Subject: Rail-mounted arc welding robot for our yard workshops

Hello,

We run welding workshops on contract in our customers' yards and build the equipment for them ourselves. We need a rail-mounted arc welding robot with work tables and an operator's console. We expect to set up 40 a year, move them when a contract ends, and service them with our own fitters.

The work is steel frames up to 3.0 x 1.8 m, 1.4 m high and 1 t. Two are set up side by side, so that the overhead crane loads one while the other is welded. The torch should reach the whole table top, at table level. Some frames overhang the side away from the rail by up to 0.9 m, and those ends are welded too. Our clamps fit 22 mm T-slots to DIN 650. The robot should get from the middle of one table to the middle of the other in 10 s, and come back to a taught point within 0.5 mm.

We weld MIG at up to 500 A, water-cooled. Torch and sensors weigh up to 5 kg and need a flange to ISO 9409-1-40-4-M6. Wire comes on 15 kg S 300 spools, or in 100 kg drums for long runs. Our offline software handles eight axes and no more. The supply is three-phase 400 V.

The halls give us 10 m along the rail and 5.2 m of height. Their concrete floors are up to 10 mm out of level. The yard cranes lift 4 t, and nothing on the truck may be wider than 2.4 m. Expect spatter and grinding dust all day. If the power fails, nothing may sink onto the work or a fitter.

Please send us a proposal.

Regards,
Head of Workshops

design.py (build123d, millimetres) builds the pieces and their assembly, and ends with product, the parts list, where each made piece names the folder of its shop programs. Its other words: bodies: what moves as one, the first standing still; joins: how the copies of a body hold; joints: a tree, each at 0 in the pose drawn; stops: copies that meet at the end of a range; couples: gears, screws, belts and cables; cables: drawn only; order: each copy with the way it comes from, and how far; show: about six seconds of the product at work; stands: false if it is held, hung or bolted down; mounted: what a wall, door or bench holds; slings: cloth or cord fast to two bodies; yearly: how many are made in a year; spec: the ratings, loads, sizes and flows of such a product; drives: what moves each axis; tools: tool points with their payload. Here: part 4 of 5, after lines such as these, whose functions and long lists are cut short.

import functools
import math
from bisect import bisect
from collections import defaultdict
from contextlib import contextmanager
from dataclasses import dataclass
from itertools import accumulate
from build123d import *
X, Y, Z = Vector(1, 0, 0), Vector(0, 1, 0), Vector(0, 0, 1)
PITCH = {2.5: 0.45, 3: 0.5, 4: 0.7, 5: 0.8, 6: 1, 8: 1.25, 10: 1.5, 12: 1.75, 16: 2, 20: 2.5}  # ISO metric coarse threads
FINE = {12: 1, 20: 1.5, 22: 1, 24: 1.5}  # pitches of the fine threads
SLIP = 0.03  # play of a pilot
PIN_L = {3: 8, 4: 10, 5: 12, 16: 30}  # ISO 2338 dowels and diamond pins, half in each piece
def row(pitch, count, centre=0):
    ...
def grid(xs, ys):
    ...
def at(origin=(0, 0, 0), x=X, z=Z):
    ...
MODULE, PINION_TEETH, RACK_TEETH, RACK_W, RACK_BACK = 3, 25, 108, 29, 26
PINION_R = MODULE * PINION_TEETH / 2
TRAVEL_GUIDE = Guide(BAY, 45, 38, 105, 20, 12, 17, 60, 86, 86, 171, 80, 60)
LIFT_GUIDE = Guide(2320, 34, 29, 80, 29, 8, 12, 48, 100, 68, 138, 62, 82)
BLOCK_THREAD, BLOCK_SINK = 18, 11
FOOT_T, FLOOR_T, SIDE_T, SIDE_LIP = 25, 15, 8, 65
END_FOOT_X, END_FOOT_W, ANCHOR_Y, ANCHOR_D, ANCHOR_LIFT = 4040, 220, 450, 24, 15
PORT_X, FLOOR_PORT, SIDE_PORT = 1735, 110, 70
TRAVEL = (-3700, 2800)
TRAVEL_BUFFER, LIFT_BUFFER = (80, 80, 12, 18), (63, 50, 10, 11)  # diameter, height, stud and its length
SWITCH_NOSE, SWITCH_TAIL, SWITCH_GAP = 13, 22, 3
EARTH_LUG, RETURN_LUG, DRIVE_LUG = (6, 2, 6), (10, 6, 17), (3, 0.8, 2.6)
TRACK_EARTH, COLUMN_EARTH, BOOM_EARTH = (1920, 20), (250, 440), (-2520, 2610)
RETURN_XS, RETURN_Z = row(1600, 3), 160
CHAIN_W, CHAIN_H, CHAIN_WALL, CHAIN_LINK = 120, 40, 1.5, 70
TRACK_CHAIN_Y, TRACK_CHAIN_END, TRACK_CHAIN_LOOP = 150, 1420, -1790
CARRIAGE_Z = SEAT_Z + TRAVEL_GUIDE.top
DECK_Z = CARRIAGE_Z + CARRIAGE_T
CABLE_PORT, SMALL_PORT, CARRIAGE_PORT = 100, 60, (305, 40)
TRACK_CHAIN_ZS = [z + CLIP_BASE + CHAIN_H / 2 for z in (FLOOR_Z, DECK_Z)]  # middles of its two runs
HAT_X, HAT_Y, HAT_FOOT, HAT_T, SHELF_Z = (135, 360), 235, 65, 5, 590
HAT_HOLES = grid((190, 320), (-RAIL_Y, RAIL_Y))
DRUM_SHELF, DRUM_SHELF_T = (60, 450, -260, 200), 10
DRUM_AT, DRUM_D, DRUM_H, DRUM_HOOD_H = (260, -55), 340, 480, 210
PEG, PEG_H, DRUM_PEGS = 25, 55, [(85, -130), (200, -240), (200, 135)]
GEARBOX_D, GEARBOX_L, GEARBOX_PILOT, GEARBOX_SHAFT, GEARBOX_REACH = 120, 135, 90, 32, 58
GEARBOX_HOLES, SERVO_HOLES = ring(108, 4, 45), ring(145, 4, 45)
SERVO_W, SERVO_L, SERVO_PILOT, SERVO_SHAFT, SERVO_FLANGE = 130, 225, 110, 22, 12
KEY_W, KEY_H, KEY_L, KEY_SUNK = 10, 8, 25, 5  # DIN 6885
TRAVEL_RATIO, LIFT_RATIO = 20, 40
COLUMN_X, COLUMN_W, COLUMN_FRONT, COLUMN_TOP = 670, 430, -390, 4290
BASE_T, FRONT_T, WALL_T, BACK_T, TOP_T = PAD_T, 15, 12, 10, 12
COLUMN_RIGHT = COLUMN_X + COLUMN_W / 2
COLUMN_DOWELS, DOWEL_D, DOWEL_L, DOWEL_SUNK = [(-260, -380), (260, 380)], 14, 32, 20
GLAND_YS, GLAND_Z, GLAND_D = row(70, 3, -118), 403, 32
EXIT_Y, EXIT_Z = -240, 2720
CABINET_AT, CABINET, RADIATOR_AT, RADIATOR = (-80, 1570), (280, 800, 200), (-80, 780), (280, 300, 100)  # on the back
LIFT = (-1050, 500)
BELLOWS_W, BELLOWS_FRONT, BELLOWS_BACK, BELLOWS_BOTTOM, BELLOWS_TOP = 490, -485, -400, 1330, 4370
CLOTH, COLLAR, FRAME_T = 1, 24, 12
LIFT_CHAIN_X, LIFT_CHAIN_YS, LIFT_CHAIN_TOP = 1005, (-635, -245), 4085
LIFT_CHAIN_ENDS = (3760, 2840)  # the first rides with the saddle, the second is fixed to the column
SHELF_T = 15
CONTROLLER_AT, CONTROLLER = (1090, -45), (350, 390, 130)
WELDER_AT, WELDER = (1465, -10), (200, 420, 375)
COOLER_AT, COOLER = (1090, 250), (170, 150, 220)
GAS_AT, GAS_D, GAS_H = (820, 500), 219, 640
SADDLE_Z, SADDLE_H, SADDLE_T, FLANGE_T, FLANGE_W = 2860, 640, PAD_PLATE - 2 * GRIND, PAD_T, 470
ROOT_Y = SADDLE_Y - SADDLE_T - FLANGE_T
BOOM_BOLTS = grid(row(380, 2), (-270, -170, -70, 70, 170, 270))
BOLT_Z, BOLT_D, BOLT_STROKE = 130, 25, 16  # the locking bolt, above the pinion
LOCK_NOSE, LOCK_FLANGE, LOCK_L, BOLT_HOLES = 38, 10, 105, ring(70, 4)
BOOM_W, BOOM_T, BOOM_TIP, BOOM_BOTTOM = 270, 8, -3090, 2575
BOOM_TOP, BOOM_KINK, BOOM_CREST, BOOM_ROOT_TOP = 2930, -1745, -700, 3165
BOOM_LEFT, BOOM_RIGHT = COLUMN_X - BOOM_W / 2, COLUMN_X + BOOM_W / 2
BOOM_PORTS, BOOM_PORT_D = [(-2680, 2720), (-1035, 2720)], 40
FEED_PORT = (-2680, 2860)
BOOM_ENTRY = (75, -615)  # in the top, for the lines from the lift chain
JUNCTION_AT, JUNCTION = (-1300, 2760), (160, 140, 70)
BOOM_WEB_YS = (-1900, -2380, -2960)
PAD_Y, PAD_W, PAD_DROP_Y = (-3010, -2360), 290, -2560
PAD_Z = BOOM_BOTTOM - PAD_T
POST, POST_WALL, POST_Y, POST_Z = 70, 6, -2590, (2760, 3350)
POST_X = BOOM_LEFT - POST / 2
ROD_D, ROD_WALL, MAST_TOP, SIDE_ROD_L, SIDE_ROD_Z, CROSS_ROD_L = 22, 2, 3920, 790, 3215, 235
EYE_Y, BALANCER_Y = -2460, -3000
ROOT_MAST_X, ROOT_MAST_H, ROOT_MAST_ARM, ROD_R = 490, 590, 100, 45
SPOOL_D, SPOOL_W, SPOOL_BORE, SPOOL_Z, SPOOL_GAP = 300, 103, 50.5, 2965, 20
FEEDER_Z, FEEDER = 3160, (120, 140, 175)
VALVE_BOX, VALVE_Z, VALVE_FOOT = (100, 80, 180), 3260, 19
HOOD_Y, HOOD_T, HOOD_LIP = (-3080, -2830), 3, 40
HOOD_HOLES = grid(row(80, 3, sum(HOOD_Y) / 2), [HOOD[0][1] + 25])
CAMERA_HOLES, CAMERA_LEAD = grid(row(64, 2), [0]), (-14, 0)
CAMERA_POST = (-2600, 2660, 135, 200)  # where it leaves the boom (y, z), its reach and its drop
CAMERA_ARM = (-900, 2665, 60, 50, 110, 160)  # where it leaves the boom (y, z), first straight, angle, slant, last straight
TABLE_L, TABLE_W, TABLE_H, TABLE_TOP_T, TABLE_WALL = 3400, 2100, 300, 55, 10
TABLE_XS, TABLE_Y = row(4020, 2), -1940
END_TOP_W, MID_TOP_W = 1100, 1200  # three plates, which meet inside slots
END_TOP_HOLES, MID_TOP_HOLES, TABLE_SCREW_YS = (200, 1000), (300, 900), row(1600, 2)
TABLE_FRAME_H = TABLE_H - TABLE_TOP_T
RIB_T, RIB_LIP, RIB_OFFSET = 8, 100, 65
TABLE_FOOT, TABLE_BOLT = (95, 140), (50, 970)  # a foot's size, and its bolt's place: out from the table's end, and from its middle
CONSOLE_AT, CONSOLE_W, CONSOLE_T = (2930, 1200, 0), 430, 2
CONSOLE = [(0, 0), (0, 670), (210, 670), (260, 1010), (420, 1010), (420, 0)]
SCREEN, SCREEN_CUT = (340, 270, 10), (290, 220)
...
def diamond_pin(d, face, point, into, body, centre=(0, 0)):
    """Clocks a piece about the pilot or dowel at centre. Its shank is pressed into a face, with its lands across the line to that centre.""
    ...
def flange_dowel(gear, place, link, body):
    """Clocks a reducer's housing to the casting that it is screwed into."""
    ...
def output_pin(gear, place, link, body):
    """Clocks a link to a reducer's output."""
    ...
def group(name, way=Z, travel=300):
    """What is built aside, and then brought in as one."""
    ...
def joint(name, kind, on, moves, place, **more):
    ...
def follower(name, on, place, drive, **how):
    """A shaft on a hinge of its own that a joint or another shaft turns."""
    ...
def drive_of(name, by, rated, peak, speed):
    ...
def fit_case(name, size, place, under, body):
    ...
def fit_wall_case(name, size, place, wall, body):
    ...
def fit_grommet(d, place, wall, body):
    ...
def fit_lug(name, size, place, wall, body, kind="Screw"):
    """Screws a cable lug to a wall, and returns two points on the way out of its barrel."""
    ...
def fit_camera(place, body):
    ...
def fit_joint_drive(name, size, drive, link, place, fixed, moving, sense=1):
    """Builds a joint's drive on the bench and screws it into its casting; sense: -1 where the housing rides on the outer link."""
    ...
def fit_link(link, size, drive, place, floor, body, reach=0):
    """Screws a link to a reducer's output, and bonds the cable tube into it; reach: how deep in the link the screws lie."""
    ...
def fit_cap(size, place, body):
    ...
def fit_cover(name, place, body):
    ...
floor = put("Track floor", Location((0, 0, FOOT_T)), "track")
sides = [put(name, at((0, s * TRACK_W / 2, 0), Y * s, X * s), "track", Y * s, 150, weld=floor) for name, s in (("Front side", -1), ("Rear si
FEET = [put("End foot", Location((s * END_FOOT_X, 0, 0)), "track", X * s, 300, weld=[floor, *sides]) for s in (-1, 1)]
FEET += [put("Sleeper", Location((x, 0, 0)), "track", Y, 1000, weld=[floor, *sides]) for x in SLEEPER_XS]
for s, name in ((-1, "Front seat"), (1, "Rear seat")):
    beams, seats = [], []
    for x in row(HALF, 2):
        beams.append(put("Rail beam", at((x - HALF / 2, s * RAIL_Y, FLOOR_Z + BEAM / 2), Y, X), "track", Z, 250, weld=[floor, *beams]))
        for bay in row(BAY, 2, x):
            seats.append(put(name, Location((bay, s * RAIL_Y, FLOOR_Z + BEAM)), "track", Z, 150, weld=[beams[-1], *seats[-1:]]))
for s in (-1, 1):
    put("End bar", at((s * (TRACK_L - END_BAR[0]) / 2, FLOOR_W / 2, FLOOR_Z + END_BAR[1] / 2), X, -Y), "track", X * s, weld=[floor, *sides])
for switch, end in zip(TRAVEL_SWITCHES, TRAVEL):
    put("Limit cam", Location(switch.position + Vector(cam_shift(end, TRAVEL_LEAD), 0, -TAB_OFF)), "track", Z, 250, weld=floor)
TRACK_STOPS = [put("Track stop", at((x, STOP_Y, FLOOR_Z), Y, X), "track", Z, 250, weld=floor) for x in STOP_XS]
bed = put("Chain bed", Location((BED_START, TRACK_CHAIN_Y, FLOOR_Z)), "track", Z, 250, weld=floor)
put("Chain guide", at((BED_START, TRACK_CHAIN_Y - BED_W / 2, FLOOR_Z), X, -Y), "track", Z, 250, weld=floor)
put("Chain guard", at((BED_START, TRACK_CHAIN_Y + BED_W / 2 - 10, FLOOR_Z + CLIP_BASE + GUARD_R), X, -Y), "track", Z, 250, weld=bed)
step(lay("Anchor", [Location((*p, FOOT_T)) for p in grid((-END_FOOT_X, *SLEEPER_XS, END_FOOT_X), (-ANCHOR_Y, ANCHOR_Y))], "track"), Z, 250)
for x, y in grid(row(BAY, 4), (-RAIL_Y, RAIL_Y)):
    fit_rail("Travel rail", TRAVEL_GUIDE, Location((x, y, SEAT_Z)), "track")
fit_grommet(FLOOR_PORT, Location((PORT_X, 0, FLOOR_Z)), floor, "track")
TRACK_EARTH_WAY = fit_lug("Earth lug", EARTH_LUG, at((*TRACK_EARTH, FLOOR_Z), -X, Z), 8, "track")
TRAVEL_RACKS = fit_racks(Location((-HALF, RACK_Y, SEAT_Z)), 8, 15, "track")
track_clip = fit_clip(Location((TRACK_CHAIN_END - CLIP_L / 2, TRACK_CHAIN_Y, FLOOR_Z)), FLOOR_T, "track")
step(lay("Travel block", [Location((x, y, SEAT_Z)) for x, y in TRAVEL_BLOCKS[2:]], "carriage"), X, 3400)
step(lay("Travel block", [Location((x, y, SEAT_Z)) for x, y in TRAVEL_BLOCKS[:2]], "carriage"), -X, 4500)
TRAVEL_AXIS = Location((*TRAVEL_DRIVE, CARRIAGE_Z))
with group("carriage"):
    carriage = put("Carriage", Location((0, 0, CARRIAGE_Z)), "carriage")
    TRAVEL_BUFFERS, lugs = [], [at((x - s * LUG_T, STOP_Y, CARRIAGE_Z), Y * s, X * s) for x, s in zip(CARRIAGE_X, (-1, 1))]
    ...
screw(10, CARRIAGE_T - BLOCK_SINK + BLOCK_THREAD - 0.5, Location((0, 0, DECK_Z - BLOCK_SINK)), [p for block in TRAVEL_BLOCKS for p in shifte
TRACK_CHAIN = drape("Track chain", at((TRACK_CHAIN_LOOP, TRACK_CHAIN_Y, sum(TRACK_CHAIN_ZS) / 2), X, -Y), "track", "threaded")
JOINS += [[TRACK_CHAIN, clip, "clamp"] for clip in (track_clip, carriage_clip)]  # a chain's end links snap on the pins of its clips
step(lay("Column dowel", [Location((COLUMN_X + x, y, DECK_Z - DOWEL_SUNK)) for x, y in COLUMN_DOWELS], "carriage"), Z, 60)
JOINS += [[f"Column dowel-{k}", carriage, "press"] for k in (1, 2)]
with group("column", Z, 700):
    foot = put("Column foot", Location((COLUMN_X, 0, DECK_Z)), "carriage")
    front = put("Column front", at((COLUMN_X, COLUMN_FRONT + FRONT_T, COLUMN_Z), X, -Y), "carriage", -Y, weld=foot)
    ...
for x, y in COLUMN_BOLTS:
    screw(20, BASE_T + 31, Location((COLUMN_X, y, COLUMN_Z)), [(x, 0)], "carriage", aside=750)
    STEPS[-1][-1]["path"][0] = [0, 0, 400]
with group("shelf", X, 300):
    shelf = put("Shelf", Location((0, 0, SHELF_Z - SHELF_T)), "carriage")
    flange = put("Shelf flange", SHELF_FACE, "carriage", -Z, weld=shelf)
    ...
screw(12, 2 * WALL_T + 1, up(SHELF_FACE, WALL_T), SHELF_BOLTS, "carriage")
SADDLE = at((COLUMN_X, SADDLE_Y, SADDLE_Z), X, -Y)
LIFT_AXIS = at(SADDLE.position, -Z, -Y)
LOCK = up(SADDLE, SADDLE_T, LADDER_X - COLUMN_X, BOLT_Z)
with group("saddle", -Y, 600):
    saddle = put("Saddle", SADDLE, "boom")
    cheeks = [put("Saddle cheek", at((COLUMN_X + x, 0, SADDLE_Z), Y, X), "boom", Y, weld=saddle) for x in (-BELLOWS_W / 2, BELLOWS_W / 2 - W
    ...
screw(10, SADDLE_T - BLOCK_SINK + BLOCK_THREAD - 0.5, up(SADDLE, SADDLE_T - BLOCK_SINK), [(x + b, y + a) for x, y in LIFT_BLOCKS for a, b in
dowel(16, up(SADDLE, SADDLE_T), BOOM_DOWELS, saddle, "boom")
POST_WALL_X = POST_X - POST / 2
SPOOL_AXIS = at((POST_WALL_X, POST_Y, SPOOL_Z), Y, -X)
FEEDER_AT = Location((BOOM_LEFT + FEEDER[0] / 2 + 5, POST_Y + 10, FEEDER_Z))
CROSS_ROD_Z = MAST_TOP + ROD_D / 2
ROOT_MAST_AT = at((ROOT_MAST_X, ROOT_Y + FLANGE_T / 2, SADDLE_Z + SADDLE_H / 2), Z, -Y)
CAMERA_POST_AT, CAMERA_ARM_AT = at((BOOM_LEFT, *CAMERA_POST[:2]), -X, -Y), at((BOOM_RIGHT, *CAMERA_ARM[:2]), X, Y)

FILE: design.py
POST_END, ARM_END = (place * Location(bent_line(*moves) @ 1) for place, moves in ((CAMERA_POST_AT, POST_BENDS), (CAMERA_ARM_AT, ARM_BENDS)))
CAMERA_PLATES = [at(POST_END.position + Vector(0, BOOM_T / 2, -40), X, -Y), at(ARM_END.position - Z * 20, -Z, X)]

with group("boom", -Y, 500):
    bottom = put("Boom bottom", Location((COLUMN_X, 0, BOOM_BOTTOM)), "boom")
    webs = [put("Boom web", at((COLUMN_X, y, BOOM_BOTTOM + BOOM_T), X, -Y), "boom", weld=bottom) for y in BOOM_WEB_YS]
    walls = [put(name, at((x, 0, 0), Y, X), "boom", X * s, weld=[bottom, *webs]) for name, x, s in (("Boom left", BOOM_LEFT, -1), ("Boom right", BOOM_RIGHT - BOOM_T, 1))]
    top = put("Boom top", Location((COLUMN_X, 0, 0)), "boom", Z, 300, weld=walls)
    put("Boom nose", at((COLUMN_X, BOOM_TIP + BOOM_T, BOOM_BOTTOM), X, -Y), "boom", -Y, weld=[bottom, top, *walls])
    flange = put("Boom flange", up(SADDLE, SADDLE_T), "boom", Y, weld=[bottom, top, *walls])
    for s, wall in zip((-1, 1), walls):
        put("Root gusset", at((COLUMN_X + s * BOOM_W / 2, ROOT_Y, SADDLE_Z + s * WALL_T / 2), X * s, -Z * s), "boom", X * s, 150, weld=[flange, wall])
    pad = put("Arm pad", Location((COLUMN_X, ARM_Y, PAD_Z)), "boom", -Z, weld=bottom)
    put("Lifting eye", at((COLUMN_X - 10, EYE_Y, BOOM_TOP), Y, X), "boom", weld=top)
    put("Hose eye", at((COLUMN_X + 20, EYE_Y, PAD_Z), -Y, X), "boom", -Z, weld=pad)
    post = put("Post", Location((POST_X, POST_Y, 0)), "boom", -X, 200, weld=walls[0])
    cap = put("Post cap", Location((POST_X, POST_Y, POST_Z[1])), "boom", weld=post)
    mast = put("Mast", Location((POST_X, POST_Y, POST_Z[1] + BOOM_T)), "boom", weld=cap)
    cross_rod = put("Cross rod", at((POST_X - CROSS_ROD_L / 2, POST_Y, CROSS_ROD_Z), Y, X), "boom", weld=mast)
    side_rod = put("Side rod", at((POST_X, POST_Y - POST / 2, SIDE_ROD_Z), X, -Y), "boom", -Y, weld=post)
    put("Spool axle", SPOOL_AXIS, "boom", -X, weld=post)
    feeder_shelf = put("Feeder shelf", up(FEEDER_AT, -WALL_T), "boom", X, 200, weld=post)
    put("Feeder bracket", at((BOOM_LEFT, POST_Y - 15, FEEDER_Z - WALL_T), X, -Y), "boom", X, 200, weld=[post, feeder_shelf])
    root_mast = put("Root mast", ROOT_MAST_AT, "boom", weld=flange)
    tubes = [put("Camera post", CAMERA_POST_AT, "boom", -X, 200, weld=walls[0]), put("Camera arm", CAMERA_ARM_AT, "boom", X, 200, weld=walls[1])]
    for plate, tube, way in zip(CAMERA_PLATES, tubes, (-Z, X)):
        put("Camera plate", plate, "boom", way, weld=tube)
    fit_grommet(BOOM_PORT_D, at((COLUMN_X, PAD_DROP_Y, PAD_Z), X, -Z), pad, "boom")
    fit_grommet(BOOM_PORT_D, at((BOOM_LEFT, *FEED_PORT), Y, -X), walls[0], "boom")
    BOOM_EARTH_WAY = fit_lug("Earth lug", EARTH_LUG, at((BOOM_LEFT, *BOOM_EARTH), Z, -X), BOOM_T, "boom")
    fit_grommet(SMALL_PORT, Location((COLUMN_X + BOOM_ENTRY[0], BOOM_ENTRY[1], BOOM_ROOT_TOP)), top, "boom")
    dowel(16, at((COLUMN_X, ARM_Y, PAD_Z), X, -Z), from_below(BASE_DOWELS), pad, "boom")
    fit_wall_case("Junction box", JUNCTION, at((BOOM_LEFT, *JUNCTION_AT), -Y, -X), BOOM_T, "boom")
for x, z in BOOM_BOLTS:
    screw(16, FLANGE_T + 21, up(SADDLE, SADDLE_T + FLANGE_T, 0, z), [(x, 0)], "boom", aside=300)

# The arm is built from its base to its torch, and hung under the pad. Each link gets its pins on the bench, so that no bearing takes the press's force
BASE = Location((COLUMN_X, ARM_Y, PAD_Z))
SHOULDER = Location((COLUMN_X, ARM_Y, SHOULDER_Z))
ELBOW = up(SHOULDER, -SHOULDER_DROP - UPPER_ARM_L, SHOULDER_X)
UPPER_ARM = SHOULDER * at((SHOULDER_X, ARM_SIDE - RECESS, -SHOULDER_DROP), -Z, Y)
FOREARM, WRIST = up(ELBOW, -ELBOW_DROP, FOREARM_ROOT), up(ELBOW, -ELBOW_DROP, FOREARM_L)
J1, J2, J3, J4, J6 = (up(link * seat.place, CAN_FLANGE) for link, seat in ((BASE, BASE_SEATS[1]), (SHOULDER, SHOULDER_SEATS[0]), (ELBOW, ELBOW_SEATS[0]), (ELBOW, ELBOW_SEATS[3]), (WRIST, WRIST_SEATS[2])))
J5 = up(WRIST * J5_AXIS, -CHEEK_Y)
CHEEK_AT = FOREARM * CHEEK_FACE
WRIST_MOTOR = up(CHEEK_AT, 0, -BELT_CENTRES)
TOOL = up(J6, TWIST.gear.out_z - RECESS + TOOL_FLANGE_T) * TOOL_TURN
SENSOR_AT = up(TOOL, INSULATOR_T)
TORCH_AT = at(up(SENSOR_AT, SENSOR_L).position, X, Y)
PLUG = BASE * PLUG_FACE
HOSE_RING = ELBOW * HORN * Rot(0, 0, 90)
MOTORS = {}
with group("arm", -Z, 300):
    base = put("Base", BASE, "boom")
    flange_dowel(LARGE.gear, J1, base, "boom")
    MOTORS["swivel"] = fit_joint_drive("swivel", "Large", LARGE, base, J1, "boom", "shoulder")
    put("Plug housing", PLUG, "boom", axis(PLUG))
    screw(4, 5 + 9, up(PLUG, 5), PLUG_HOLES, "boom")
    with group("shoulder", -Z, 100):
        shoulder = put("Shoulder", SHOULDER, "shoulder")
        output_pin(LARGE.gear, J1, shoulder, "shoulder")
        flange_dowel(LARGE.gear, J2, shoulder, "shoulder")
    fit_link(shoulder, "Large", LARGE, J1, SHOULDER_FLOOR, "shoulder")
    MOTORS["shoulder"] = fit_joint_drive("shoulder", "Large", LARGE, shoulder, J2, "shoulder", "upper arm")
    with group("upper arm", Y, 100):
        upper_arm = put("Upper arm", UPPER_ARM, "upper arm")
        output_pin(LARGE.gear, J2, upper_arm, "upper arm")
        output_pin(MEDIUM.gear, J3, upper_arm, "upper arm")
    fit_link(upper_arm, "Large", LARGE, J2, UPPER_ARM_FLOOR, "upper arm")
    fit_lug("Drive earth lug", DRIVE_LUG, UPPER_ARM_LUG := up(UPPER_ARM, UPPER_ARM_FLOOR, *UPPER_ARM_EARTH), 5.5, "upper arm", "Button screw")
    with group("elbow", -Y, 150):
        elbow = put("Elbow", ELBOW, "elbow")
        flange_dowel(MEDIUM.gear, J3, elbow, "elbow")
        flange_dowel(SMALL.gear, J4, elbow, "elbow")
        MOTORS["elbow"] = fit_joint_drive("elbow", "Medium", MEDIUM, elbow, J3, "elbow", "upper arm", -1)
        MOTORS["roll"] = fit_joint_drive("roll", "Small", SMALL, elbow, J4, "elbow", "forearm")
        put("Lifting ring", HOSE_RING, "elbow", -Y)
    fit_link(upper_arm, "Medium", MEDIUM, J3, UPPER_ARM_FLOOR, "upper arm")
    with group("forearm", X, 150):
        forearm = put("Forearm", FOREARM, "forearm")
        diamond_pin(4, root := FOREARM * FOREARM_SEATS[1].place, *from_below(ROLL_DOWEL), forearm, "forearm")
        dowel(4, CHEEK_AT, CHEEK_DOWELS[:1], forearm, "forearm")
        diamond_pin(4, CHEEK_AT, CHEEK_DOWELS[1], forearm, "forearm", CHEEK_DOWELS[0])
        with group("roll flange", -X, 100):
            roll_flange = put("Roll flange", up(J4, SMALL.gear.out_z - RECESS), "forearm")
            output_pin(SMALL.gear, J4, roll_flange, "forearm")
        screw(4, ROLL_FLANGE_T + 8, up(root, ROLL_FLANGE_T), ROLL_HOLES, "forearm")
    fit_link(roll_flange, "Small", SMALL, J4, ROLL_FLANGE_T + 3, "forearm", FOREARM_ROWS[-1][0])
    put("Forearm plug", FOREARM * FOREARM_END, "forearm", X, 30, press=forearm)
    with group("cheek", -Y, 150):
        cheek = put("Cheek", CHEEK_AT, "forearm")
        diamond_pin(BEND.screw, J5, *BEND.pin, cheek, "forearm")
        BEND_GEARS = [lay(f"Bend {part}", J5, on)[0] for part, on in (("reducer housing", "forearm"), ("wave generator", "bend pulley"), ("reducer output", "wrist"))]
        step(BEND_GEARS, Y)
        screw(BEND.screw, BEND.flange_t + CHEEK_T, up(J5, BEND.flange_t), BEND.holes, "forearm")
        PULLEYS = [put("Wrist pulley", up(CHEEK_AT, -BEND.in_z), "bend pulley", -Y)]
        screw(BEND.in_screw, PULLEY_L - PULLEY_SINK + BEND.in_thread - 0.5, up(CHEEK_AT, PULLEY_L - PULLEY_SINK - BEND.in_z), BEND.in_holes, "bend pulley")
        MOTORS["bend"] = lay("Wrist servo case", WRIST_MOTOR, "forearm") + lay("Wrist servo rotor", WRIST_MOTOR, "bend motor")
        step(MOTORS["bend"], Y)
        PULLEYS.append(put("Motor pulley", up(WRIST_MOTOR, -BEND.in_z), "bend motor", -Y, glue=MOTORS["bend"][1]))
        BELT = drape("Belt", up(CHEEK_AT, (PULLEY_L - BELT_W) / 2 - BEND.in_z), "forearm", "wound")
        screw(4, CHEEK_T + 7, up(WRIST_MOTOR, CHEEK_T), WRIST_SERVO_HOLES, "forearm")
        put("Cable bridge", CHEEK_AT, "forearm", -Y)
        screw(3, BRIDGE_SEAT - 2, up(CHEEK_AT, BRIDGE_SEAT), BRIDGE_POSTS, "forearm")
        fit_lug("Drive earth lug", DRIVE_LUG, CHEEK_LUG := up(CHEEK_AT, CHEEK_T, *CHEEK_EARTH), 5.5, "forearm", "Button screw")
    screw(4, CHEEK_T + 8, up(CHEEK_AT, CHEEK_T), CHEEK_HOLES, "forearm")
    with group("wrist", Y, 100):
        wrist = put("Wrist", WRIST, "wrist")
        output_pin(BEND, J5, wrist, "wrist")
        flange_dowel(TWIST.gear, J6, wrist, "wrist")
    fit_link(wrist, "Bend", BEND, J5, WRIST_FLOOR, "wrist")
    MOTORS["twist"] = fit_joint_drive("twist", "Twist", TWIST, wrist, J6, "wrist", "tool")
    with group("tool flange", X, 100):
        TOOL_FLANGE = put("Tool flange", up(TOOL, -TOOL_FLANGE_T), "tool")
        output_pin(TWIST.gear, J6, TOOL_FLANGE, "tool")
        put("Tool dowel", up(TOOL, -6, *TOOL_DOWEL), "tool", X, 20, press=TOOL_FLANGE)
    fit_link(TOOL_FLANGE, "Twist", TWIST, J6, TOOL_FLANGE_T - TOOL_SINK, "tool")
    for size, place, body in (("large", SHOULDER * SHOULDER_SEATS[3].place, "shoulder"), ("large", UPPER_ARM * UPPER_ARM_SEATS[2].place, "upper arm"), ("medium", UPPER_ARM * UPPER_ARM_SEATS[3].place, "upper arm"),
                              ("medium", ELBOW * ELBOW_SEATS[4].place, "elbow"), ("small", WRIST * WRIST_SEATS[1].place, "wrist")):
        fit_cap(size, place, body)
    fit_cover("shoulder", SHOULDER * SHOULDER_SEATS[1].place, "shoulder")
    fit_cover("elbow", ELBOW * ELBOW_SEATS[1].place, "elbow")
    put("Belt cover", up(CHEEK_AT, CHEEK_T), "forearm", -Y)
    screw(3, BELT_COVER_SEAT + 7, up(CHEEK_AT, CHEEK_T + BELT_COVER_SEAT), BELT_COVER_HOLES, "forearm")
screw(12, BASE_FLANGE_T + 22, BASE * at((0, 0, -BASE_FLANGE_T), X, -Z), BASE_BOLTS, "boom", aside=100)
insulator = put("Insulating flange", TOOL, "tool", X)
screw(6, INSULATOR_FLOOR + 9, up(TOOL, INSULATOR_FLOOR), TOOL_HOLES, "tool")
dowel(5, SENSOR_AT, SENSOR_DOWEL, insulator, "tool")
put("Collision sensor", SENSOR_AT, "tool", X)
screw(6, 12 + 8, up(SENSOR_AT, 12), SENSOR_HOLES, "tool")
put("Torch", TORCH_AT, "tool", X)
put("Seam finder", FINDER_AT := SENSOR_AT * FINDER_FACE, "tool", axis(FINDER_AT))
screw(4, 8 + 6, up(FINDER_AT, 8), FINDER_HOLES, "tool")

BELLOWS = {"Lower bellows": (BELLOWS_BOTTOM, SADDLE_Z - SADDLE_H / 2), "Upper bellows": (SADDLE_Z + SADDLE_H / 2, BELLOWS_TOP)}
for (name, (low, high)), bodies in zip(BELLOWS.items(), (("carriage", "boom"), ("boom", "carriage"))):
    drape(name, Location((COLUMN_X, 0, low)), "boom", "opened")
    for z, body in zip((low, high - FRAME_T), bodies):
        for side in FRAME_SIDES:
            screw(5, CLOTH + 11, Location((COLUMN_X, 0, z)) * up(side, CLOTH), [(0, 0)], body, "Button screw")
LIFT_CHAIN = drape("Lift chain", at((LIFT_CHAIN_X, sum(LIFT_CHAIN_YS) / 2, LIFT_CHAIN_TOP), -Z, X), "carriage", "threaded")
JOINS += [[LIFT_CHAIN, clip, "clamp"] for clip in (column_clip, saddle_clip)]
with group("drive guard", Z, 400):
    guard = put("Drive guard", Location((0, 0, DECK_Z)), "carriage")
    drum_shelf = put("Drum shelf", Location((0, 0, SHELF_Z)), "carriage", weld=guard)
    for p in DRUM_PEGS:
        put("Peg", Location((*p, SHELF_Z + DRUM_SHELF_T)), "carriage", weld=drum_shelf)
screw(8, HAT_T + 15, Location((0, 0, DECK_Z + HAT_T)), HAT_HOLES, "carriage")
drum = put("Wire drum", Location((*DRUM_AT, SHELF_Z + DRUM_SHELF_T)), "carriage", rests=drum_shelf)
put("Drum hood", Location((*DRUM_AT, SHELF_Z + DRUM_SHELF_T + DRUM_H)), "carriage", rests=drum)
for name, size, spot in (("Controller", CONTROLLER, CONTROLLER_AT), ("Welder", WELDER, WELDER_AT), ("Cooler", COOLER, COOLER_AT)):
    fit_case(name, size, Location((*spot, SHELF_Z)), SHELF_T, "carriage")
CABINET_PLACE, RADIATOR_PLACE = (leaning * at((*spot, 0), -X, -Z) for spot in (CABINET_AT, RADIATOR_AT))
fit_wall_case("Drive cabinet", CABINET, CABINET_PLACE, BACK_T, "carriage")
fit_wall_case("Radiator", RADIATOR, RADIATOR_PLACE, BACK_T, "carriage")
put("Gas cylinder", Location((*GAS_AT, SHELF_Z)), "carriage", Z, 200, rests=shelf)
fit_case("Wire feeder", FEEDER, FEEDER_AT, WALL_T, "boom")
put("Valve box", valve := at((POST_WALL_X, POST_Y, VALVE_Z), -Y, -X), "boom", -X)
screw(6, VALVE_FOOT + POST_WALL, up(valve, VALVE_FOOT), VALVE_HOLES, "boom")
put("Spool", up(SPOOL_AXIS, SPOOL_GAP), "spool", -X, 150)
put("Spool washer", up(SPOOL_AXIS, AXLE_L), "boom", -X)
screw(10, BOOM_T + 19, up(SPOOL_AXIS, AXLE_L + BOOM_T), [(0, 0)], "boom")
put("Balancer", Location((POST_X - 65, POST_Y, CROSS_ROD_Z)), "boom", -X, clamp=cross_rod)
put("Balancer", Location(ROOT_MAST_AT.position + Vector(10 - ROOT_MAST_ARM, 0, ROOT_MAST_H)), "boom", -X, clamp=root_mast)
put("Hose balancer", at((POST_X, BALANCER_Y, SIDE_ROD_Z), Y, Z), "boom", -Y, 500, clamp=side_rod)
for s in (-1, 1):
    put("Rod plug", at((POST_X + s * CROSS_ROD_L / 2, POST_Y, CROSS_ROD_Z), Y, X * s), "boom", X * s, 30, press=cross_rod)
put("Rod plug", at(ROOT_MAST_AT.position + Vector(-ROOT_MAST_ARM, 0, ROOT_MAST_H), Y, -X), "boom", -X, 30, press=root_mast)
put("Side rod plug", at((POST_X, POST_Y - POST / 2 - SIDE_ROD_L, SIDE_ROD_Z), X, -Y), "boom", -Y, 30, press=side_rod)
for place in (*(up(plate, BOOM_T) for plate in CAMERA_PLATES), at((BOOM_LEFT, *HOOD_CAMERA), -Y, -X)):
    fit_camera(place, "boom")
with group("hood", -X, 250):
    hood = put("Hood", Location((BOOM_LEFT, 0, 0)), "boom")
    for y, s in ((HOOD_Y[0] + HOOD_T, -1), (HOOD_Y[1], 1)):
        put("Hood end", at((BOOM_LEFT, y, 0), X, -Y), "boom", Y * s, weld=hood)
screw(6, HOOD_T + BOOM_T, at((BOOM_LEFT - HOOD_T, 0, 0), -Y, -X), [(-y, z) for y, z in HOOD_HOLES], "boom")

# Tables and console
TABLE_FEET, RETURN_WAYS = [], []
for name, x in zip(("left", "right"), TABLE_XS):
    table = Location((x, TABLE_Y, 0))
    ribs = [s * rib for s in (-1, 1) for rib in (*(TABLE_L / 2 - hole for hole in END_TOP_HOLES), MID_TOP_W / 2 - MID_TOP_HOLES[0])]
    with group(f"{name} table", -Y, 300):
        side = put("Table side", table * at((0, TABLE_WALL - TABLE_W / 2, 0), X, -Y), "track")
        across = [put("Table end", table * at((end, 0, 0), Y, X), "track", Y, weld=side) for end in (-TABLE_L / 2, TABLE_L / 2 - TABLE_WALL)]
        across += [put("Table rib", up(table, 0, rib), "track", Y, weld=side) for rib in ribs]
        put("Table back", table * at((0, TABLE_W / 2, 0), X, -Y), "track", Y, weld=across)
        for s, end in zip((-1, 1), across):
            for y in row(2 * TABLE_BOLT[1], 2):
                put("Table foot", table * at((s * TABLE_L / 2, y, 0), X * s), "track", X * s, weld=end)
        put("Middle top", up(table, TABLE_FRAME_H, -MID_TOP_W / 2), "track")
        for s in (-1, 1):
            put("End top", table * at((-s * TABLE_L / 2, 0, TABLE_FRAME_H), X * s, Z), "track")
        screw(16, RIB_T + 28, table * at((0, 0, TABLE_FRAME_H - RIB_T), X, -Z), grid(ribs, TABLE_SCREW_YS), "track")
    step(lay("Anchor", [up(table, FOOT_T, *p) for p in grid(row(TABLE_L + 2 * TABLE_BOLT[0], 2), row(2 * TABLE_BOLT[1], 2))], "track"), Z, 250)
    TABLE_FEET.append(across[0])
    for spot in RETURN_XS[2:] if name == "left" else RETURN_XS[:2]:
        RETURN_WAYS.append(fit_lug("Return lug", RETURN_LUG, table * at((spot, TABLE_W / 2, RETURN_Z), -Z, Y), TABLE_WALL, "track"))
CONSOLE_PLACE = Location(CONSOLE_AT)
STOP_BUTTON = CONSOLE_PLACE * at((-CONSOLE_W / 2, *STOP_BUTTON_AT), Y, -X)
with group("console"):
    CONSOLE_SHELL = put("Console shell", CONSOLE_PLACE, "track")
    walls = [put(name, CONSOLE_PLACE * at((x, 0, 0), Y, X), "track", X * s, weld=CONSOLE_SHELL) for name, x, s in (("Console left", -CONSOLE_W / 2, -1), ("Console right", CONSOLE_W / 2 - CONSOLE_T, 1))]
    back = put("Console back", CONSOLE_PLACE * at((0, CONSOLE[4][0], 0), X, -Y), "track", Y, weld=[CONSOLE_SHELL, *walls])
    put("Console floor", CONSOLE_PLACE, "track", -Z, weld=[CONSOLE_SHELL, back, *walls])
    STEPS[-1].append({"put": lay("Anchor", [up(CONSOLE_PLACE, FOOT_T, *p) for p in CONSOLE_ANCHORS], "track"), "path": [[0, 0, 120], [0, 450, 0]]})
    fit_grommet(GLAND_D, CONSOLE_PLACE * at((0, CONSOLE[4][0], CONSOLE_GLAND_Z), X, Y), back, "track")
    screen = CONSOLE_PLACE * SCREEN_FACE
    panel = put("Panel computer", screen, "track", axis(screen))
    put("Touch glass", up(screen, SCREEN[2] - 3), "track", axis(screen), glue=panel)
    screw(4, CONSOLE_T + 7, screen * at((0, 0, -CONSOLE_T), X, -Z), SCREEN_HOLES, "track")
    put("Stop button", STOP_BUTTON, "track", -X)
    STEPS[-1].append({"put": lay("Stop contacts", STOP_BUTTON * at((0, 0, -CONSOLE_T), X, -Z), "track"), "path": [[150, 0, 0], [0, 200, 0]]})
    put("Console door", door := CONSOLE_PLACE * at((0, CONSOLE[4][0], DOOR_Z), -X, Y), "track", Y)
    screw(4, CONSOLE_T + CONSOLE_BACK_T, up(door, CONSOLE_T), DOOR_HOLES, "track", "Button screw")

joint("travel", "slide", "track", "carriage", at(TRAVEL_AXIS.position, Y, X), range=TRAVEL)
joint("lift", "slide", "carriage", "boom", Location(SADDLE.position), range=LIFT)
for name, on, place, pinion, rack, sense, gears, ratio in (("travel", "carriage", TRAVEL_AXIS, travel_pinion, TRAVEL_RACKS[4], -1, travel_gears, TRAVEL_RATIO), ("lift", "boom", LIFT_AXIS, lift_pinion, LIFT_RACKS[0], 1, lift_gears, LIFT_RATIO)):
    follower(f"{name} pinion", on, place, name, ratio=sense * math.degrees(1 / PINION_R), between=[pinion, rack], unit=True)
    follower(f"{name} motor", on, place, f"{name} pinion", ratio=ratio, between=gears, unit=True)
drive_of("travel", travel_motor, 4500, 12000, 500)  # the controller holds both peaks to the gearbox's 450 N m
drive_of("lift", lift_motor, 8000, 12000, 250)
for name, on, moves, place, limits, rated, peak, speed in (("swivel", "boom", "shoulder", J1, (-170, 170), 215, 450, 150), ("shoulder", "shoulder", "upper arm", J2, (-140, 80), 215, 450, 150),
                                                           ("elbow", "upper arm", "elbow", J3, (-70, 150), 87, 200, 170), ("roll", "elbow", "forearm", J4, (-170, 170), 22, 56, 300),
                                                           ("bend", "forearm", "wrist", J5, (-120, 120), 16, 44, 300), ("twist", "wrist", "tool", J6, (-360, 360), 10, 36, 300)):
    joint(name, "hinge", on, moves, place, range=limits)
    drive_of(name, MOTORS[name], rated, peak, speed)
follower("bend pulley", "forearm", J5, "bend", ratio=-BEND.ratio, between=BEND_GEARS[1:], unit=True)
follower("bend motor", "forearm", WRIST_MOTOR * at(z=-Z), "bend pulley", between=PULLEYS[::-1], belt=BELT)
joint("lock", "slide", "boom", "lock bolt", LOCK * at(z=-Z), range=(0, BOLT_STROKE))
DRIVES.append({"joint": "lock", "by": LOCK_PARTS, "rated": 60, "peak": 120, "speed": 200})
joint("spool", "hinge", "boom", "spool", SPOOL_AXIS)  # the feeder turns it by pulling the wire


def copies(name, piece):
    return [place * piece for place in PLACES[name]]


# ---------------------------------------------------------------- what the pieces are

GREY, PALE, RED, BLUE, DARK = "#8d8d92 paint", "#d9d8de paint", "#c0392b paint", "#1f7fd6 paint", "#3a3b3d paint"
S235, S355, ALU, CAST_ALU = "mild steel S235", "structural steel S355", "aluminium 6061-T6", "aluminium A356"
SIZES = {"Large": LARGE, "Medium": MEDIUM, "Small": SMALL, "Twist": TWIST}

MADE = [
    (S235, GREY, "Track floor, Front side, Rear side, End foot, Sleeper, End bar, Rail beam, Front seat, Rear seat, Chain bed, Chain guide, Chain guard, Switch tab, Limit cam, Jack lug"),
    (S355, GREY, "Carriage, Drive plate, Track stop, Buffer lug"),
    (S355, PALE, "Column foot, Column front, Column side, Column back, Column top, Diaphragm A, Diaphragm B, Diaphragm C, Gusset, Lift seat, Rack seat, Ladder, Lift stop, Chain arm, Chain upright"),
    (S235, PALE, "Shelf, Shelf flange, Shelf rib, Peg, Hoop, Gas socket, Chain bracket, Bellows cap, Drive guard, Drum shelf, Chain toe, Camera post, Camera arm, Camera plate, Console back, Console floor"),
    (S355, RED, "Saddle, Saddle cheek, Saddle frame, Boom flange, Boom bottom, Boom web, Boom left, Boom right, Boom nose, Root gusset, Arm pad, Lifting eye, Hose eye, Mast, Root mast"),
    (S235, RED, "Boom top, Post, Post cap, Cross rod, Side rod, Spool axle, Spool washer, Feeder shelf, Feeder bracket, Hood, Hood end"),
    (S235, BLUE, "Table side, Table back, Table end, Table rib, Table foot"),
    ("cast iron", "#8a8172 steel", "End top, Middle top"),
    ("steel DC01", PALE, "Console shell, Console left, Console right, Console door"),
    (CAST_ALU, PALE, "Base"),
    (CAST_ALU, RED, "Shoulder, Upper arm, Elbow, Forearm, Wrist"),
    (ALU, RED, "Large cap, Medium cap, Small cap, Roll flange, Cheek"),
    ("PA12", RED, "Shoulder cover, Elbow cover, Belt cover"),
    (ALU, "aluminium", ", ".join(f"{size} motor housing" for size in SIZES)),
    ("PA12", "white plastic", "Large cable tube, Medium cable tube, Small cable tube, Bend cable tube, Large tube bush, Medium tube bush, Small tube bush, Cable bridge"),
    (S355, "blackened steel", "Large clamp ring, Medium clamp ring"),
    ("steel C45", "steel", ", ".join([f"{size} rotor shaft" for size in SIZES] + ["Tool flange"])),
    ("FR4", "green plastic", "Joint board"),
]
PIECES = {name: {"folder": name.lower().replace(" ", "_"), "material": material, "finish": finish} for material, finish, names in MADE for name in names.split(", ")}


def bought(name, text, grams, finish="steel", material="steel", threads=(), **more):
    PIECES[name] = {"bought": text, "material": material, "finish": finish, "grams": grams, **({"threads": threads} if threads else {}), **more}


def threaded(d, z0, z1, points=((0, 0),), place=Location(), male=False, fine=False):
    return [{"male": male, "d": d, "pitch": (FINE if fine else PITCH)[d], "from": xyz(up(place, z0, *p).position), "to": xyz(up(place, z1, *p).position)} for p in points]


for name in PLACES:
    if "crew M" in name:
        PIECES[name] = {"bought": f"{'ISO7380' if name.startswith('Button') else 'ISO4762'} {name.split()[-1]}"}
    if name.startswith("Dowel"):
        PIECES[name] = {"bought": f"ISO2338 {name.split()[-1]}"}
bought("Washer M10", "thick washer DIN 7349 M10", 13)
for name, guide, size, grams in (("Travel", TRAVEL_GUIDE, 45, (21200, 3600)), ("Lift", LIFT_GUIDE, 35, (14600, 2100))):
    text = f"profile rail guide, size {size}, with long sealed blocks"
    bought(f"{name} rail", text, grams[0])
    bought(f"{name} block", text, grams[1], threads=threaded(10, guide.top, guide.top - BLOCK_THREAD, guide.block_holes))
for name, ratio in (("Travel", TRAVEL_RATIO), ("Lift", LIFT_RATIO)):
    text = f"planetary gearbox, size {GEARBOX_D}, {ratio}:1, 300 N m rated, 450 N m peak, 3 arcmin"
    bought(f"{name} gearbox housing", text, 5600, "blackened steel", threads=threaded(8, 0, 17, GEARBOX_HOLES) + threaded(8, GEARBOX_L, GEARBOX_L - 16, SERVO_HOLES))
    bought(f"{name} gearbox output", text, 2100)
    bought(f"{name} gearbox input", text, 600, threads=threaded(6, -0.75, -20, place=CLAMP_SCREW))
for name, grams in (("Rack", 5800), ("Pinion", 780)):
    bought(name, f"rack and pinion set, module {MODULE}, {PINION_TEETH} teeth, hardened and ground", grams)
bought("Key", f"parallel key DIN 6885 A {KEY_W} x {KEY_H} x {KEY_L}", 14)
for name, grams, finish in (("Servo case", 9500, "black paint"), ("Servo rotor", 3500, "steel")):
    bought(name, "AC servo motor 400 V 3 kW, 9.5 N m, 3000 rpm, with 24 V spring brake of 16 N m and absolute encoder", grams, finish)
for name, grams in (("Lock body", 1700), ("Lock bolt", 700)):
    bought(name, "solenoid locking bolt 24 V 20 W, spring applied", grams)
bought("Track chain", "energy chain 40 x 120, R105", 7500, "#9a9aa0 plastic", "PA6", flexible=True)
bought("Lift chain", "energy chain 40 x 120, R175", 3000, "#2b2926 plastic", "PA6", flexible=True)
bought("Chain clip", "end clip for energy chain 40 x 120", 90, "#9a9aa0 plastic", "PA6")
for name in BELLOWS:
    bought(name, f"pleated way cover, flame resistant, {name.split()[0].lower()}", 1800, "black fabric", "fabric")
for name, kind, joules, grams, (d, high, stud, length) in (("Travel buffer", "cellular", 700, 350, TRAVEL_BUFFER), ("Lift buffer", "rubber", 250, 250, LIFT_BUFFER)):
    bought(name, f"{kind} buffer {d} x {high}, {joules} J, M{stud} stud", grams, "black rubber", "rubber", threaded(stud, 0, -length, male=True))
bought("Limit switch", "inductive proximity switch M12, short, 24 V, range 4, opener", 20, "chrome", "brass", threaded(12, 0, -SWITCH_TAIL, male=True, fine=True))
for d, grams in ((GLAND_D, 5), (BOOM_PORT_D, 6), (SMALL_PORT, 10), (CABLE_PORT, 17), (FLOOR_PORT, 18)):
    bought(f"Grommet {d}", f"push-in cable grommet for a {d} hole", grams, "black rubber", "rubber")
bought("Earth lug", "earth cable lug 10 mm2, M6, with toothed washer", 6, "steel", "copper")
bought("Drive earth lug", "earth cable lug 1 mm2, M3, with toothed ring", 0.5, "steel", "copper")
bought("Return lug", "cable lug 120 mm2, M10, with toothed washer", 55, "steel", "copper")
bought("Anchor", "hollow levelling bolt M24 x 1.5 with floor anchor M16 x 150", 220, "zinc steel", threads=threaded(ANCHOR_D, 0, -FOOT_T, male=True, fine=True))
bought("Column dowel", f"hardened dowel pin ISO 8734 {DOWEL_D} m6 x {DOWEL_L}", 38)
PIECES["Tool dowel"] = {"bought": "ISO2338 6x12"}
for d, grams in ((3, 0.4), (4, 0.8), (5, 1.5)):
    bought(f"Diamond pin {d}x{PIN_L[d]}", f"diamond locating pin {d} x {PIN_L[d]}, straight, press-fit shank, head {d - SLIP:g}, hardened and ground", grams)
for size, gear, drive in [(size, drive.gear, drive) for size, drive in SIZES.items()] + [("Bend", BEND, None)]:
    text = f"hollow strain wave reducer, {'flat' if gear.out_z < 15 else 'standard'} series, size {gear.size}, {gear.ratio}:1, with crossed roller bearing and seals"
    bought(f"{size} reducer housing", text, gear.grams[0])
    bought(f"{size} reducer output", text, gear.grams[1], threads=threaded(gear.screw, gear.out_z, gear.out_z - gear.out_thread, gear.out_holes))
    bought(f"{size} wave generator", text, gear.grams[2], threads=threaded(gear.in_screw, gear.in_z, gear.in_z + gear.in_thread, gear.in_holes))
    if drive:
        motor = f"frameless motor {drive.stator} x {drive.stack}, 230 V {drive.watts} W, {drive.torque} N m"
        iron = drive.stack * drive.stator**2 / 1000
        bought(f"{size} stator", motor, round(3.2 * iron), "copper", "copper")
        bought(f"{size} rotor", motor, round(iron), "blackened steel")
        for ring_name in ("outer", "inner"):
            PIECES[f"{size} {ring_name} ring"] = {"bought": f"BEARING {({30: 6806, 25: 6805, 17: 6803, 12: 6801})[drive.bearing[0]]}"}
        for unit, text, grams, finish in (("brake", f"spring brake {drive.brake} x {drive.brake_l}, 24 V 8 W, {drive.holds} N m, bore {drive.bearing[0]}", round(drive.brake_l * drive.brake**2 / 300), "blackened steel"),
                                          ("encoder", f"hollow absolute encoder {drive.brake} x {ENCODER_L}, 5 V, multi-turn, bore {drive.bearing[0]}", drive.brake - 20, "black plastic")):
            posts = threaded(2.5, drive.end_z - BOARD_POST, drive.end_z - 1, BOARD_HOLES) if unit == "encoder" and drive.tube else ()
            bought(f"{size} {unit}", text, grams, finish, threads=posts)
            bought(f"{size} {unit} disc", text, drive.brake // (3 if unit == "brake" else 6))
text = "AC servo motor 230 V 100 W, 0.32 N m, 6000 rpm, with 24 V brake of 0.4 N m and absolute encoder"
bought("Wrist servo case", text, 520, "black paint", "aluminium", threaded(4, 0, -8, WRIST_SERVO_HOLES))
bought("Wrist servo rotor", text, 110)
bought("Motor pulley", f"timing pulley HTD 3M, {MOTOR_TEETH} teeth, bore 8 with flat", 12, "aluminium", "aluminium")
bought("Wrist pulley", f"timing pulley HTD 3M, {WRIST_TEETH} teeth, bored and drilled", 22, "aluminium", "aluminium")
bought("Belt", f"timing belt HTD 330-3M-{BELT_W}", 8, "black rubber", "rubber")
bought("Plug housing", "heavy-duty connector, size 24B, keyed, 46 poles, 500 V 16 A", 650, PALE, "aluminium")
bought("Twist plug", "keyed plug and socket, 12 poles, 600 V 5 A, in an adhesive clip", 5, "black plastic", "PA6")
bought("Insulating flange", "insulating flange for a welding torch, ISO 9409-1-40, glass-filled, with threaded inserts", 110, "black plastic", "PA6", threaded(6, INSULATOR_T, INSULATOR_FLOOR, SENSOR_HOLES))
bought("Lifting ring", "eye bolt M8", 60, RED, threads=threaded(8, 0, -12, male=True))
bought("Collision sensor", "torch collision sensor 24 V, ISO 9409-1-40", 650, "#e4e2ea paint", "aluminium", threaded(4, 0, -7.5, FINDER_HOLES, FINDER_FACE) + threaded(20, SENSOR_L, SENSOR_L - 20, fine=True))
bought("Torch", "water-cooled MIG robot torch 500 A, with its holder", 1200, "#2b2926 plastic", "copper", threaded(20, 0, -16, place=at(x=Y, z=X), male=True, fine=True))
bought("Seam finder", "laser seam finder 24 V 5 W", 300, RED, "aluminium")
bought("Camera", "3D camera 24 V 15 W, Ethernet", 1100, DARK, "aluminium")
for name, size, text, grams, finish in (("Controller", CONTROLLER, "robot controller without drives, 400 V, with isolator, 50 A breaker, fused 230 V and 24 V supplies and safety relay", 12000, "#4a4d50 paint"), ("Welder", WELDER, "MIG power source 400 V 500 A", 36000, "#5c5a50 paint"),
                                        ("Cooler", COOLER, "torch cooler's pump 230 V 150 W, with a 3 l tank", 6000, RED), ("Wire feeder", FEEDER, "four-roll wire feeder 24 V 100 W", 5000, RED)):
    bought(name, text, grams, finish, threads=threaded(8, 0, 14, case_feet(size)))
bought("Drive cabinet", "servo drives for 8 axes in a cabinet, 400 V 8 kVA, with fan and braking resistor", 32000, PALE)
bought("Radiator", "torch cooler's radiator, with fan 230 V 40 W", 4000, PALE, "aluminium")
bought("Junction box", "junction box with 5-port Ethernet switch and fused terminals, 24 V 10 A", 900, RED, "aluminium")
bought("Valve box", "gas valve and flow switch in a box, 24 V", 1500, RED)
bought("Spool", "wire spool S 300, 15 kg", 15500, "#55575a plastic", "PS")
bought("Wire drum", "wire drum, 100 kg", 104000, "#9a6238 paint", "card")  # for long runs, in place of the spool
bought("Drum hood", "pay-off hood for a wire drum", 500, "#c9c6bd plastic", "PET")
bought("Gas cylinder", "shielding gas cylinder 20 l, with valve and flow regulator", 36000, "#cfd6e4 paint")
bought("Balancer", f"spring balancer 1 to 3 kg, with clip for {ROD_D} tube", 600, RED, "aluminium")
bought("Hose balancer", f"spring balancer 1 to 3 kg, with clip for {ROD_D + 8} tube", 600, RED, "aluminium")
for name, d in (("Rod plug", ROD_D), ("Side rod plug", ROD_D + 8), ("Forearm plug", FOREARM_PORT + 2 * ROD_WALL)):
    bought(name, f"ribbed plug for {d} tube", 4, "red plastic", "LDPE")
bought("Panel computer", "panel computer 24 V 40 W, 13 inch", 3800, "#55575a paint", "aluminium", threaded(4, 0, 8, SCREEN_HOLES))
bought("Touch glass", "touch glass for the panel computer", 250, "#7fa08a plastic", "glass")
bought("Stop button", "emergency stop button, 22 mm", 40, "red plastic", "PA6", threaded(22, 0, -20, male=True, fine=True))
bought("Stop contacts", "contact block, two openers, 24 V 6 A", 50, "black plastic", "PA6", threaded(22, 0, 20, fine=True))  # in one with the button's ring nut

# ---------------------------------------------------------------- cables and hoses


CABLES = []


def cable(d, *legs, finish="black rubber", radius=0):
    """Legs are (body, corner, corner, ...); each corner is rounded to three diameters, or to radius."""
    corners = [(leg[0], Vector(p)) for leg in legs for p in leg[1:]]
    runs = [b[1] - a[1] for a, b in zip(corners, corners[1:])]
    backs = [0, *((radius or 3 * d) * math.tan(math.radians(a.get_angle(b)) / 2) + 0.2 for a, b in zip(runs, runs[1:])), 0]
    room = [min(1, 0.99 * run.length / (start + end)) for run, start, end in zip(runs, backs, backs[1:]) if start + end]
    through = [(*corners[0], runs[0])]
    for k, ((body, p), a, b) in enumerate(zip(corners[1:], runs, runs[1:])):
        back = backs[k + 1] * min(room[k : k + 2])
        through += [(body, p - a.normalized() * back, a), (body, p + b.normalized() * back, b)]
    through.append((*corners[-1], runs[-1]))
    CABLES.append({"d": d, "finish": finish, "through": [[body, xyz(p), xyz(way.normalized())] for body, p, way in through]})


def on(place, *points):
    return [(place * Location(p)).position for p in points]


def half_turn(centre, start, crown):
    """Corners round a chain's loop, from centre + start over centre + crown."""
    turns = [math.radians(15 + 30 * k) for k in range(6)]
    return [Vector(centre) + (start * math.cos(a) + crown * math.sin(a)) / math.cos(turns[0]) for a in turns]


def along_track(lane, *start):
    """From under the track, up its floor port, through the track chain and round the column's back."""
    (low, high), y, z = TRACK_CHAIN_ZS, TRACK_CHAIN_Y + lane, 385 - lane
    loop = half_turn((TRACK_CHAIN_LOOP, y, (low + high) / 2), Z * (low - high) / 2, X * (low - high) / 2)
    return (("track", *start, (PORT_X + 30, lane, FOOT_T / 2), (PORT_X - 40, lane, low), (PORT_X - 100, lane, low), (TRACK_CHAIN_END + 60, y, low), *loop),
            ("carriage", (200, y, high), (330, y, z), (405, y, z), (405, 410, z), (1040, 410, z)))


def to_shelf(spot, lane):
    """Under the shelf and up into a unit."""
    return "carriage", *((spot[0] - 0.9 * lane, spot[1] + 15, z) for z in (385 - lane, SHELF_Z))


@dataclass(frozen=True)
class Lane:
    """A line through the lift chain: its diameter, and its place across the chain, in the column's port and in the boom's."""

    d: float
    across: float
    level: float
    entry: tuple

    @property
    def x(self):
        return COLUMN_X + 60 - self.level


TRUNK, LIFT_ENCODER, GAS_HOSE, LIFT_POWER = Lane(12, -50, 36, (-15, -6)), Lane(7, -38, 26, (-17, 7)), Lane(8, -28, 18, (-6, -17)), Lane(11, -15, 8, (-6, 12))
ARM_CABLE, WELDING_LEAD, WARM_HOSE = Lane(14, 5, -5, (0, -3)), Lane(16, 29, -21, (14, 7)), Lane(8, 48, -34, (13, -12))


def up_column(lane):
    """Up inside the column, out behind the chain's toe, through the lift chain, and down into the boom."""
    x, z, moving, fixed = LIFT_CHAIN_X + lane.across, EXIT_Z + lane.level, LIFT_CHAIN_YS[0] + CHAIN_H / 2, LIFT_CHAIN_YS[1] - CHAIN_H / 2
    loop = half_turn((x, (fixed + moving) / 2, LIFT_CHAIN_TOP), Y * (fixed - moving) / 2, Z * (fixed - moving) / 2)
    entry = (COLUMN_X + BOOM_ENTRY[0] + lane.entry[0], BOOM_ENTRY[1] + lane.entry[1])
    return (("carriage", (lane.x, EXIT_Y, 2150), (lane.x, EXIT_Y, z), (COLUMN_RIGHT + 10, EXIT_Y, z), (x, fixed, z), *loop),
            ("boom", (x, moving, LIFT_CHAIN_ENDS[0] - 60), (*entry, BOOM_ROOT_TOP + 100), (*entry, BOOM_ROOT_TOP - 80 - lane.entry[1])))


def from_controller(gland, x):
    """Down from the controller and in at a gland of the column."""
    y, spot = GLAND_YS[gland], (CONTROLLER_AT[0] + 15 * (1 - gland), CONTROLLER_AT[1] - 10 * (3 - gland))
    return (*spot, SHELF_Z), (*spot, GLAND_Z), (COLUMN_RIGHT + 70, y, GLAND_Z), (x, y, GLAND_Z), (x, y, GLAND_Z + 250)


def from_behind(start, x, z):
    """Down from a unit, round the column, in at the port in its back, and up."""
    return (*start, SHELF_Z), (*start, z), (1100, 395, z), (x, 395, z), (x, 150, z), (x, 150, GLAND_Z + 250)


def from_case(place, x, y):
    """Out of the back of a case, and in through the wall that it hangs on."""
    return on(place, (x, y, 0), (x, y, -130))


def in_boom(level):
    return COLUMN_X, -1200, SADDLE_Z - 60 + level


def out_of_boom(start, y, z, high):
    """Along the boom, out of its feed port, and up."""
    out, port = BOOM_LEFT - 60 + z, (FEED_PORT[0] + y, FEED_PORT[1] + z)
    return "boom", *start, (COLUMN_X - y, -2380, 2800 + z), (COLUMN_X - y, *port), (out, *port), (out, port[0], high)


def to_feeder(start, y, z):
    """On over the boom, and up through the feeder's shelf."""
    return *out_of_boom(start, y, z, 3000 - z), (COLUMN_X - 70 + z, FEED_PORT[0] + y, 3000 - z), *on(FEEDER_AT, (z, y, 3020 - FEEDER_Z), (z, y, 0))


EARTH, WATER, GAS = "#8fb31d rubber", "red rubber", "blue rubber"
VALVE_FRONT, FEEDER_FRONT = POST_Y - VALVE_BOX[1] / 2, FEEDER_AT.position.Y - FEEDER[1] / 2
JUNCTION_PLACE = PLACES["Junction box"][0]

# The track chain's lines are single cores, so that each bends round eight diameters or more
for lane in row(10.5, 4, -23.5):  # mains, 4 x 16 mm2
    cable(10, *along_track(lane, (1930 - lane, 560, 12), (1930 - lane, lane, 12)), to_shelf(CONTROLLER_AT, lane))
for lane in row(13, 3, 17):  # welding return, 3 x 35 mm2, from the right table
    cable(12.5, *along_track(lane, *RETURN_WAYS[2], (TABLE_XS[1] + lane, lane, 12)), to_shelf(WELDER_AT, lane))
cable(16, ("track", *RETURN_WAYS[0], *RETURN_WAYS[1][::-1]))  # bond between the tables
cable(5, ("track", (PORT_X - 70, -29, 70), (PORT_X - 20, -30, 95), (PORT_X + 20, TRACK_EARTH[1], 95), *TRACK_EARTH_WAY[::-1]), finish=EARTH)  # earth of the track
cable(5, ("carriage", (CONTROLLER_AT[0] - 20, -10, SHELF_Z), (CONTROLLER_AT[0] - 20, -10, COLUMN_EARTH[1]), (COLUMN_RIGHT + 40, 100, COLUMN_EARTH[1]), *COLUMN_EARTH_WAY[::-1]), finish=EARTH)  # of the column
cable(5, ("boom", (COLUMN_X, PAD_DROP_Y + 45, 2680), (COLUMN_X - 60, FEED_PORT[0] - 8, FEED_PORT[1] - 11), (BOOM_LEFT - 25, FEED_PORT[0] - 8, FEED_PORT[1] - 11), (BOOM_LEFT - 25, -2635, 2735), (BOOM_LEFT - 25, BOOM_EARTH[0], 2735), *BOOM_EARTH_WAY[::-1]), finish=EARTH)  # of the boom, from the arm's cable
cable(8, *along_track(41, *on(STOP_BUTTON, (0, 0, -50)), *on(CONSOLE_PLACE, (0, 330, 880), (0, 330, CONSOLE_GLAND_Z), (0, 460, CONSOLE_GLAND_Z), (-80, 460, 5), (-260, 460, 5)), (2500, 700, 5), (2500, 41, 8)), to_shelf(CONTROLLER_AT, 41), finish="grey rubber")  # console and stop circuit
cable(6, ("track", *on(CONSOLE_PLACE * SCREEN_FACE, (0, 0, -55), (0, 0, -85)), *on(STOP_BUTTON, (-12, 0, -120), (-12, 0, -50))))  # on to the panel
cable(14, ("carriage", (CONTROLLER_AT[0] + 35, -55, SHELF_Z), (CONTROLLER_AT[0] + 35, -55, 500), (WELDER_AT[0] - 20, -30, 500), (WELDER_AT[0] - 20, -30, SHELF_Z)))  # welder's mains and bus
cable(7, ("carriage", (CONTROLLER_AT[0], -10, SHELF_Z), (CONTROLLER_AT[0], -10, 440), (*COOLER_AT, 440), (*COOLER_AT, SHELF_Z)))  # cooler's mains
cable(7, ("carriage", *from_controller(2, COLUMN_X - 40), *from_case(RADIATOR_PLACE, 20, -20)[::-1]))  # radiator's fan
cable(16, ("carriage", *from_controller(0, COLUMN_X - 40), *from_case(CABINET_PLACE, -22, -18)[::-1]))  # drives' mains, bus, brake supply and stop circuit
for d, gland, z, x in ((11, 1, 90, 0), (7, 2, 160, 20)):  # travel motor: power with brake, and encoder
    y, socket = GLAND_YS[gland], on(TRAVEL_AXIS, (0, SERVO_W / 2 + 20, GEARBOX_L + z), (0, SERVO_W / 2 + 75, GEARBOX_L + z), (110, SERVO_W / 2 + 75, GLAND_Z + 50 - CARRIAGE_Z))
    cable(d, ("carriage", *from_case(CABINET_PLACE, x, -18), (COLUMN_X - 100, y, GLAND_Z + 250), (COLUMN_X - 100, y, GLAND_Z), (370, y, GLAND_Z), *socket[::-1]), finish="orange rubber" if d > 8 else "grey rubber")
for lane, z, x in ((LIFT_POWER, 90, 0), (LIFT_ENCODER, 160, 20)):  # lift motor: power with brake and bolt, and encoder with limit switches
    cable(lane.d, ("carriage", *from_case(CABINET_PLACE, x, 18)), *up_column(lane), ("boom", *on(LIFT_AXIS, (-150, 78, GEARBOX_L + z), (-14, 78, GEARBOX_L + z))))
cable(5, ("boom", *on(LIFT_AXIS, (0, SERVO_W / 2 + 20, GEARBOX_L + 90), (0, 110, GEARBOX_L + 90), (-BOLT_Z, 110, GEARBOX_L + 90)), *on(LOCK, (0, 0, LOCK_L + 30), (0, 0, LOCK_L))))  # locking bolt
cable(ARM_CABLE.d, ("carriage", *from_case(CABINET_PLACE, -22, 18)), *up_column(ARM_CABLE), ("boom", (COLUMN_X + 40, -1400, 2680), (COLUMN_X, PAD_DROP_Y, 2680), (COLUMN_X, PAD_DROP_Y, PAD_Z + BASE_PLUG_Z), *on(PLUG, (0, 0, PLUG_H))))
cable(WELDING_LEAD.d, ("carriage", *from_behind((WELDER_AT[0] + 20, 10), WELDING_LEAD.x, 450)), *up_column(WELDING_LEAD), to_feeder([in_boom(-20)], -8, 0))  # in the hose that takes the cold water out
cable(8, ("carriage", (COOLER_AT[0] + 25, COOLER_AT[1], SHELF_Z), (COOLER_AT[0] + 25, COOLER_AT[1], 475), (WELDER_AT[0], 25, 475), (WELDER_AT[0], 25, SHELF_Z)), finish=WATER)  # cold water, to that lead
cable(WARM_HOSE.d, ("carriage", *from_case(RADIATOR_PLACE, 0, 20)), *up_column(WARM_HOSE), to_feeder([in_boom(-35)], 2, -11))  # warm water, back to the radiator
cable(8, ("carriage", *from_behind((COOLER_AT[0] - 20, COOLER_AT[1]), COLUMN_X + 30, 465), *from_case(RADIATOR_PLACE, -20, -20)[::-1]), finish=WATER)  # and on to the cooler's tank
cable(GAS_HOSE.d, ("carriage", (*GAS_AT, SHELF_Z + GAS_H + 25), (*GAS_AT, SHELF_Z + GAS_H + 60), (660, GAS_AT[1], SHELF_Z + GAS_H + 60), (660, GAS_AT[1], 478), (GAS_HOSE.x, 440, 478), (GAS_HOSE.x, 150, 478)), *up_column(GAS_HOSE),
      (*out_of_boom([in_boom(0)], 2, 11, 3140), (POST_WALL_X - 30, FEED_PORT[0], 3140), (POST_WALL_X - 30, POST_Y, 3140), (POST_WALL_X - 30, POST_Y, VALVE_Z - VALVE_BOX[2] / 2)))  # gas, to its valve
cable(8, ("boom", (POST_WALL_X - 25, VALVE_FRONT, VALVE_Z), (POST_WALL_X - 25, FEEDER_FRONT - 50, VALVE_Z), (BOOM_LEFT + 35, FEEDER_FRONT - 50, VALVE_Z), (BOOM_LEFT + 35, FEEDER_FRONT, VALVE_Z)), finish=GAS)  # and on to the torch hose's socket
cable(TRUNK.d, ("carriage", *from_controller(1, TRUNK.x)), *up_column(TRUNK), ("boom", *from_case(JUNCTION_PLACE, -12, 10)[::-1]))  # 24 V, Ethernet and signals for the boom
cable(9, to_feeder(from_case(JUNCTION_PLACE, 12, 14), 8, 0), finish="grey rubber")  # feeder, valve and the torch's sensors
cable(6, ("boom", *from_case(JUNCTION_PLACE, -12, -12), (COLUMN_X, *CAMERA_ARM[:2]), *on(CAMERA_ARM_AT, (93, 0, 0), (205, 134, 0)), *on(CAMERA_PLATES[1], (-20, 0, -40), (*CAMERA_LEAD, -15), (*CAMERA_LEAD, BOOM_T))), finish="grey rubber")
cable(6, ("boom", *from_case(JUNCTION_PLACE, 12, -12), (COLUMN_X - 30, -1800, CAMERA_POST[1]), (COLUMN_X - 30, *CAMERA_POST[:2]), *on(CAMERA_POST_AT, (90, 0, 0), (135, 45, 0)), *on(CAMERA_PLATES[0], (0, 120, -7), (0, 34, -7), (*CAMERA_LEAD, -35), (*CAMERA_LEAD, BOOM_T))), finish="grey rubber")
cable(6, ("boom", *from_case(JUNCTION_PLACE, 12, 0), (COLUMN_X + 50, -2380, 2760), (COLUMN_X + 50, *HOOD_CAMERA), (BOOM_LEFT, *HOOD_CAMERA)), finish="grey rubber")
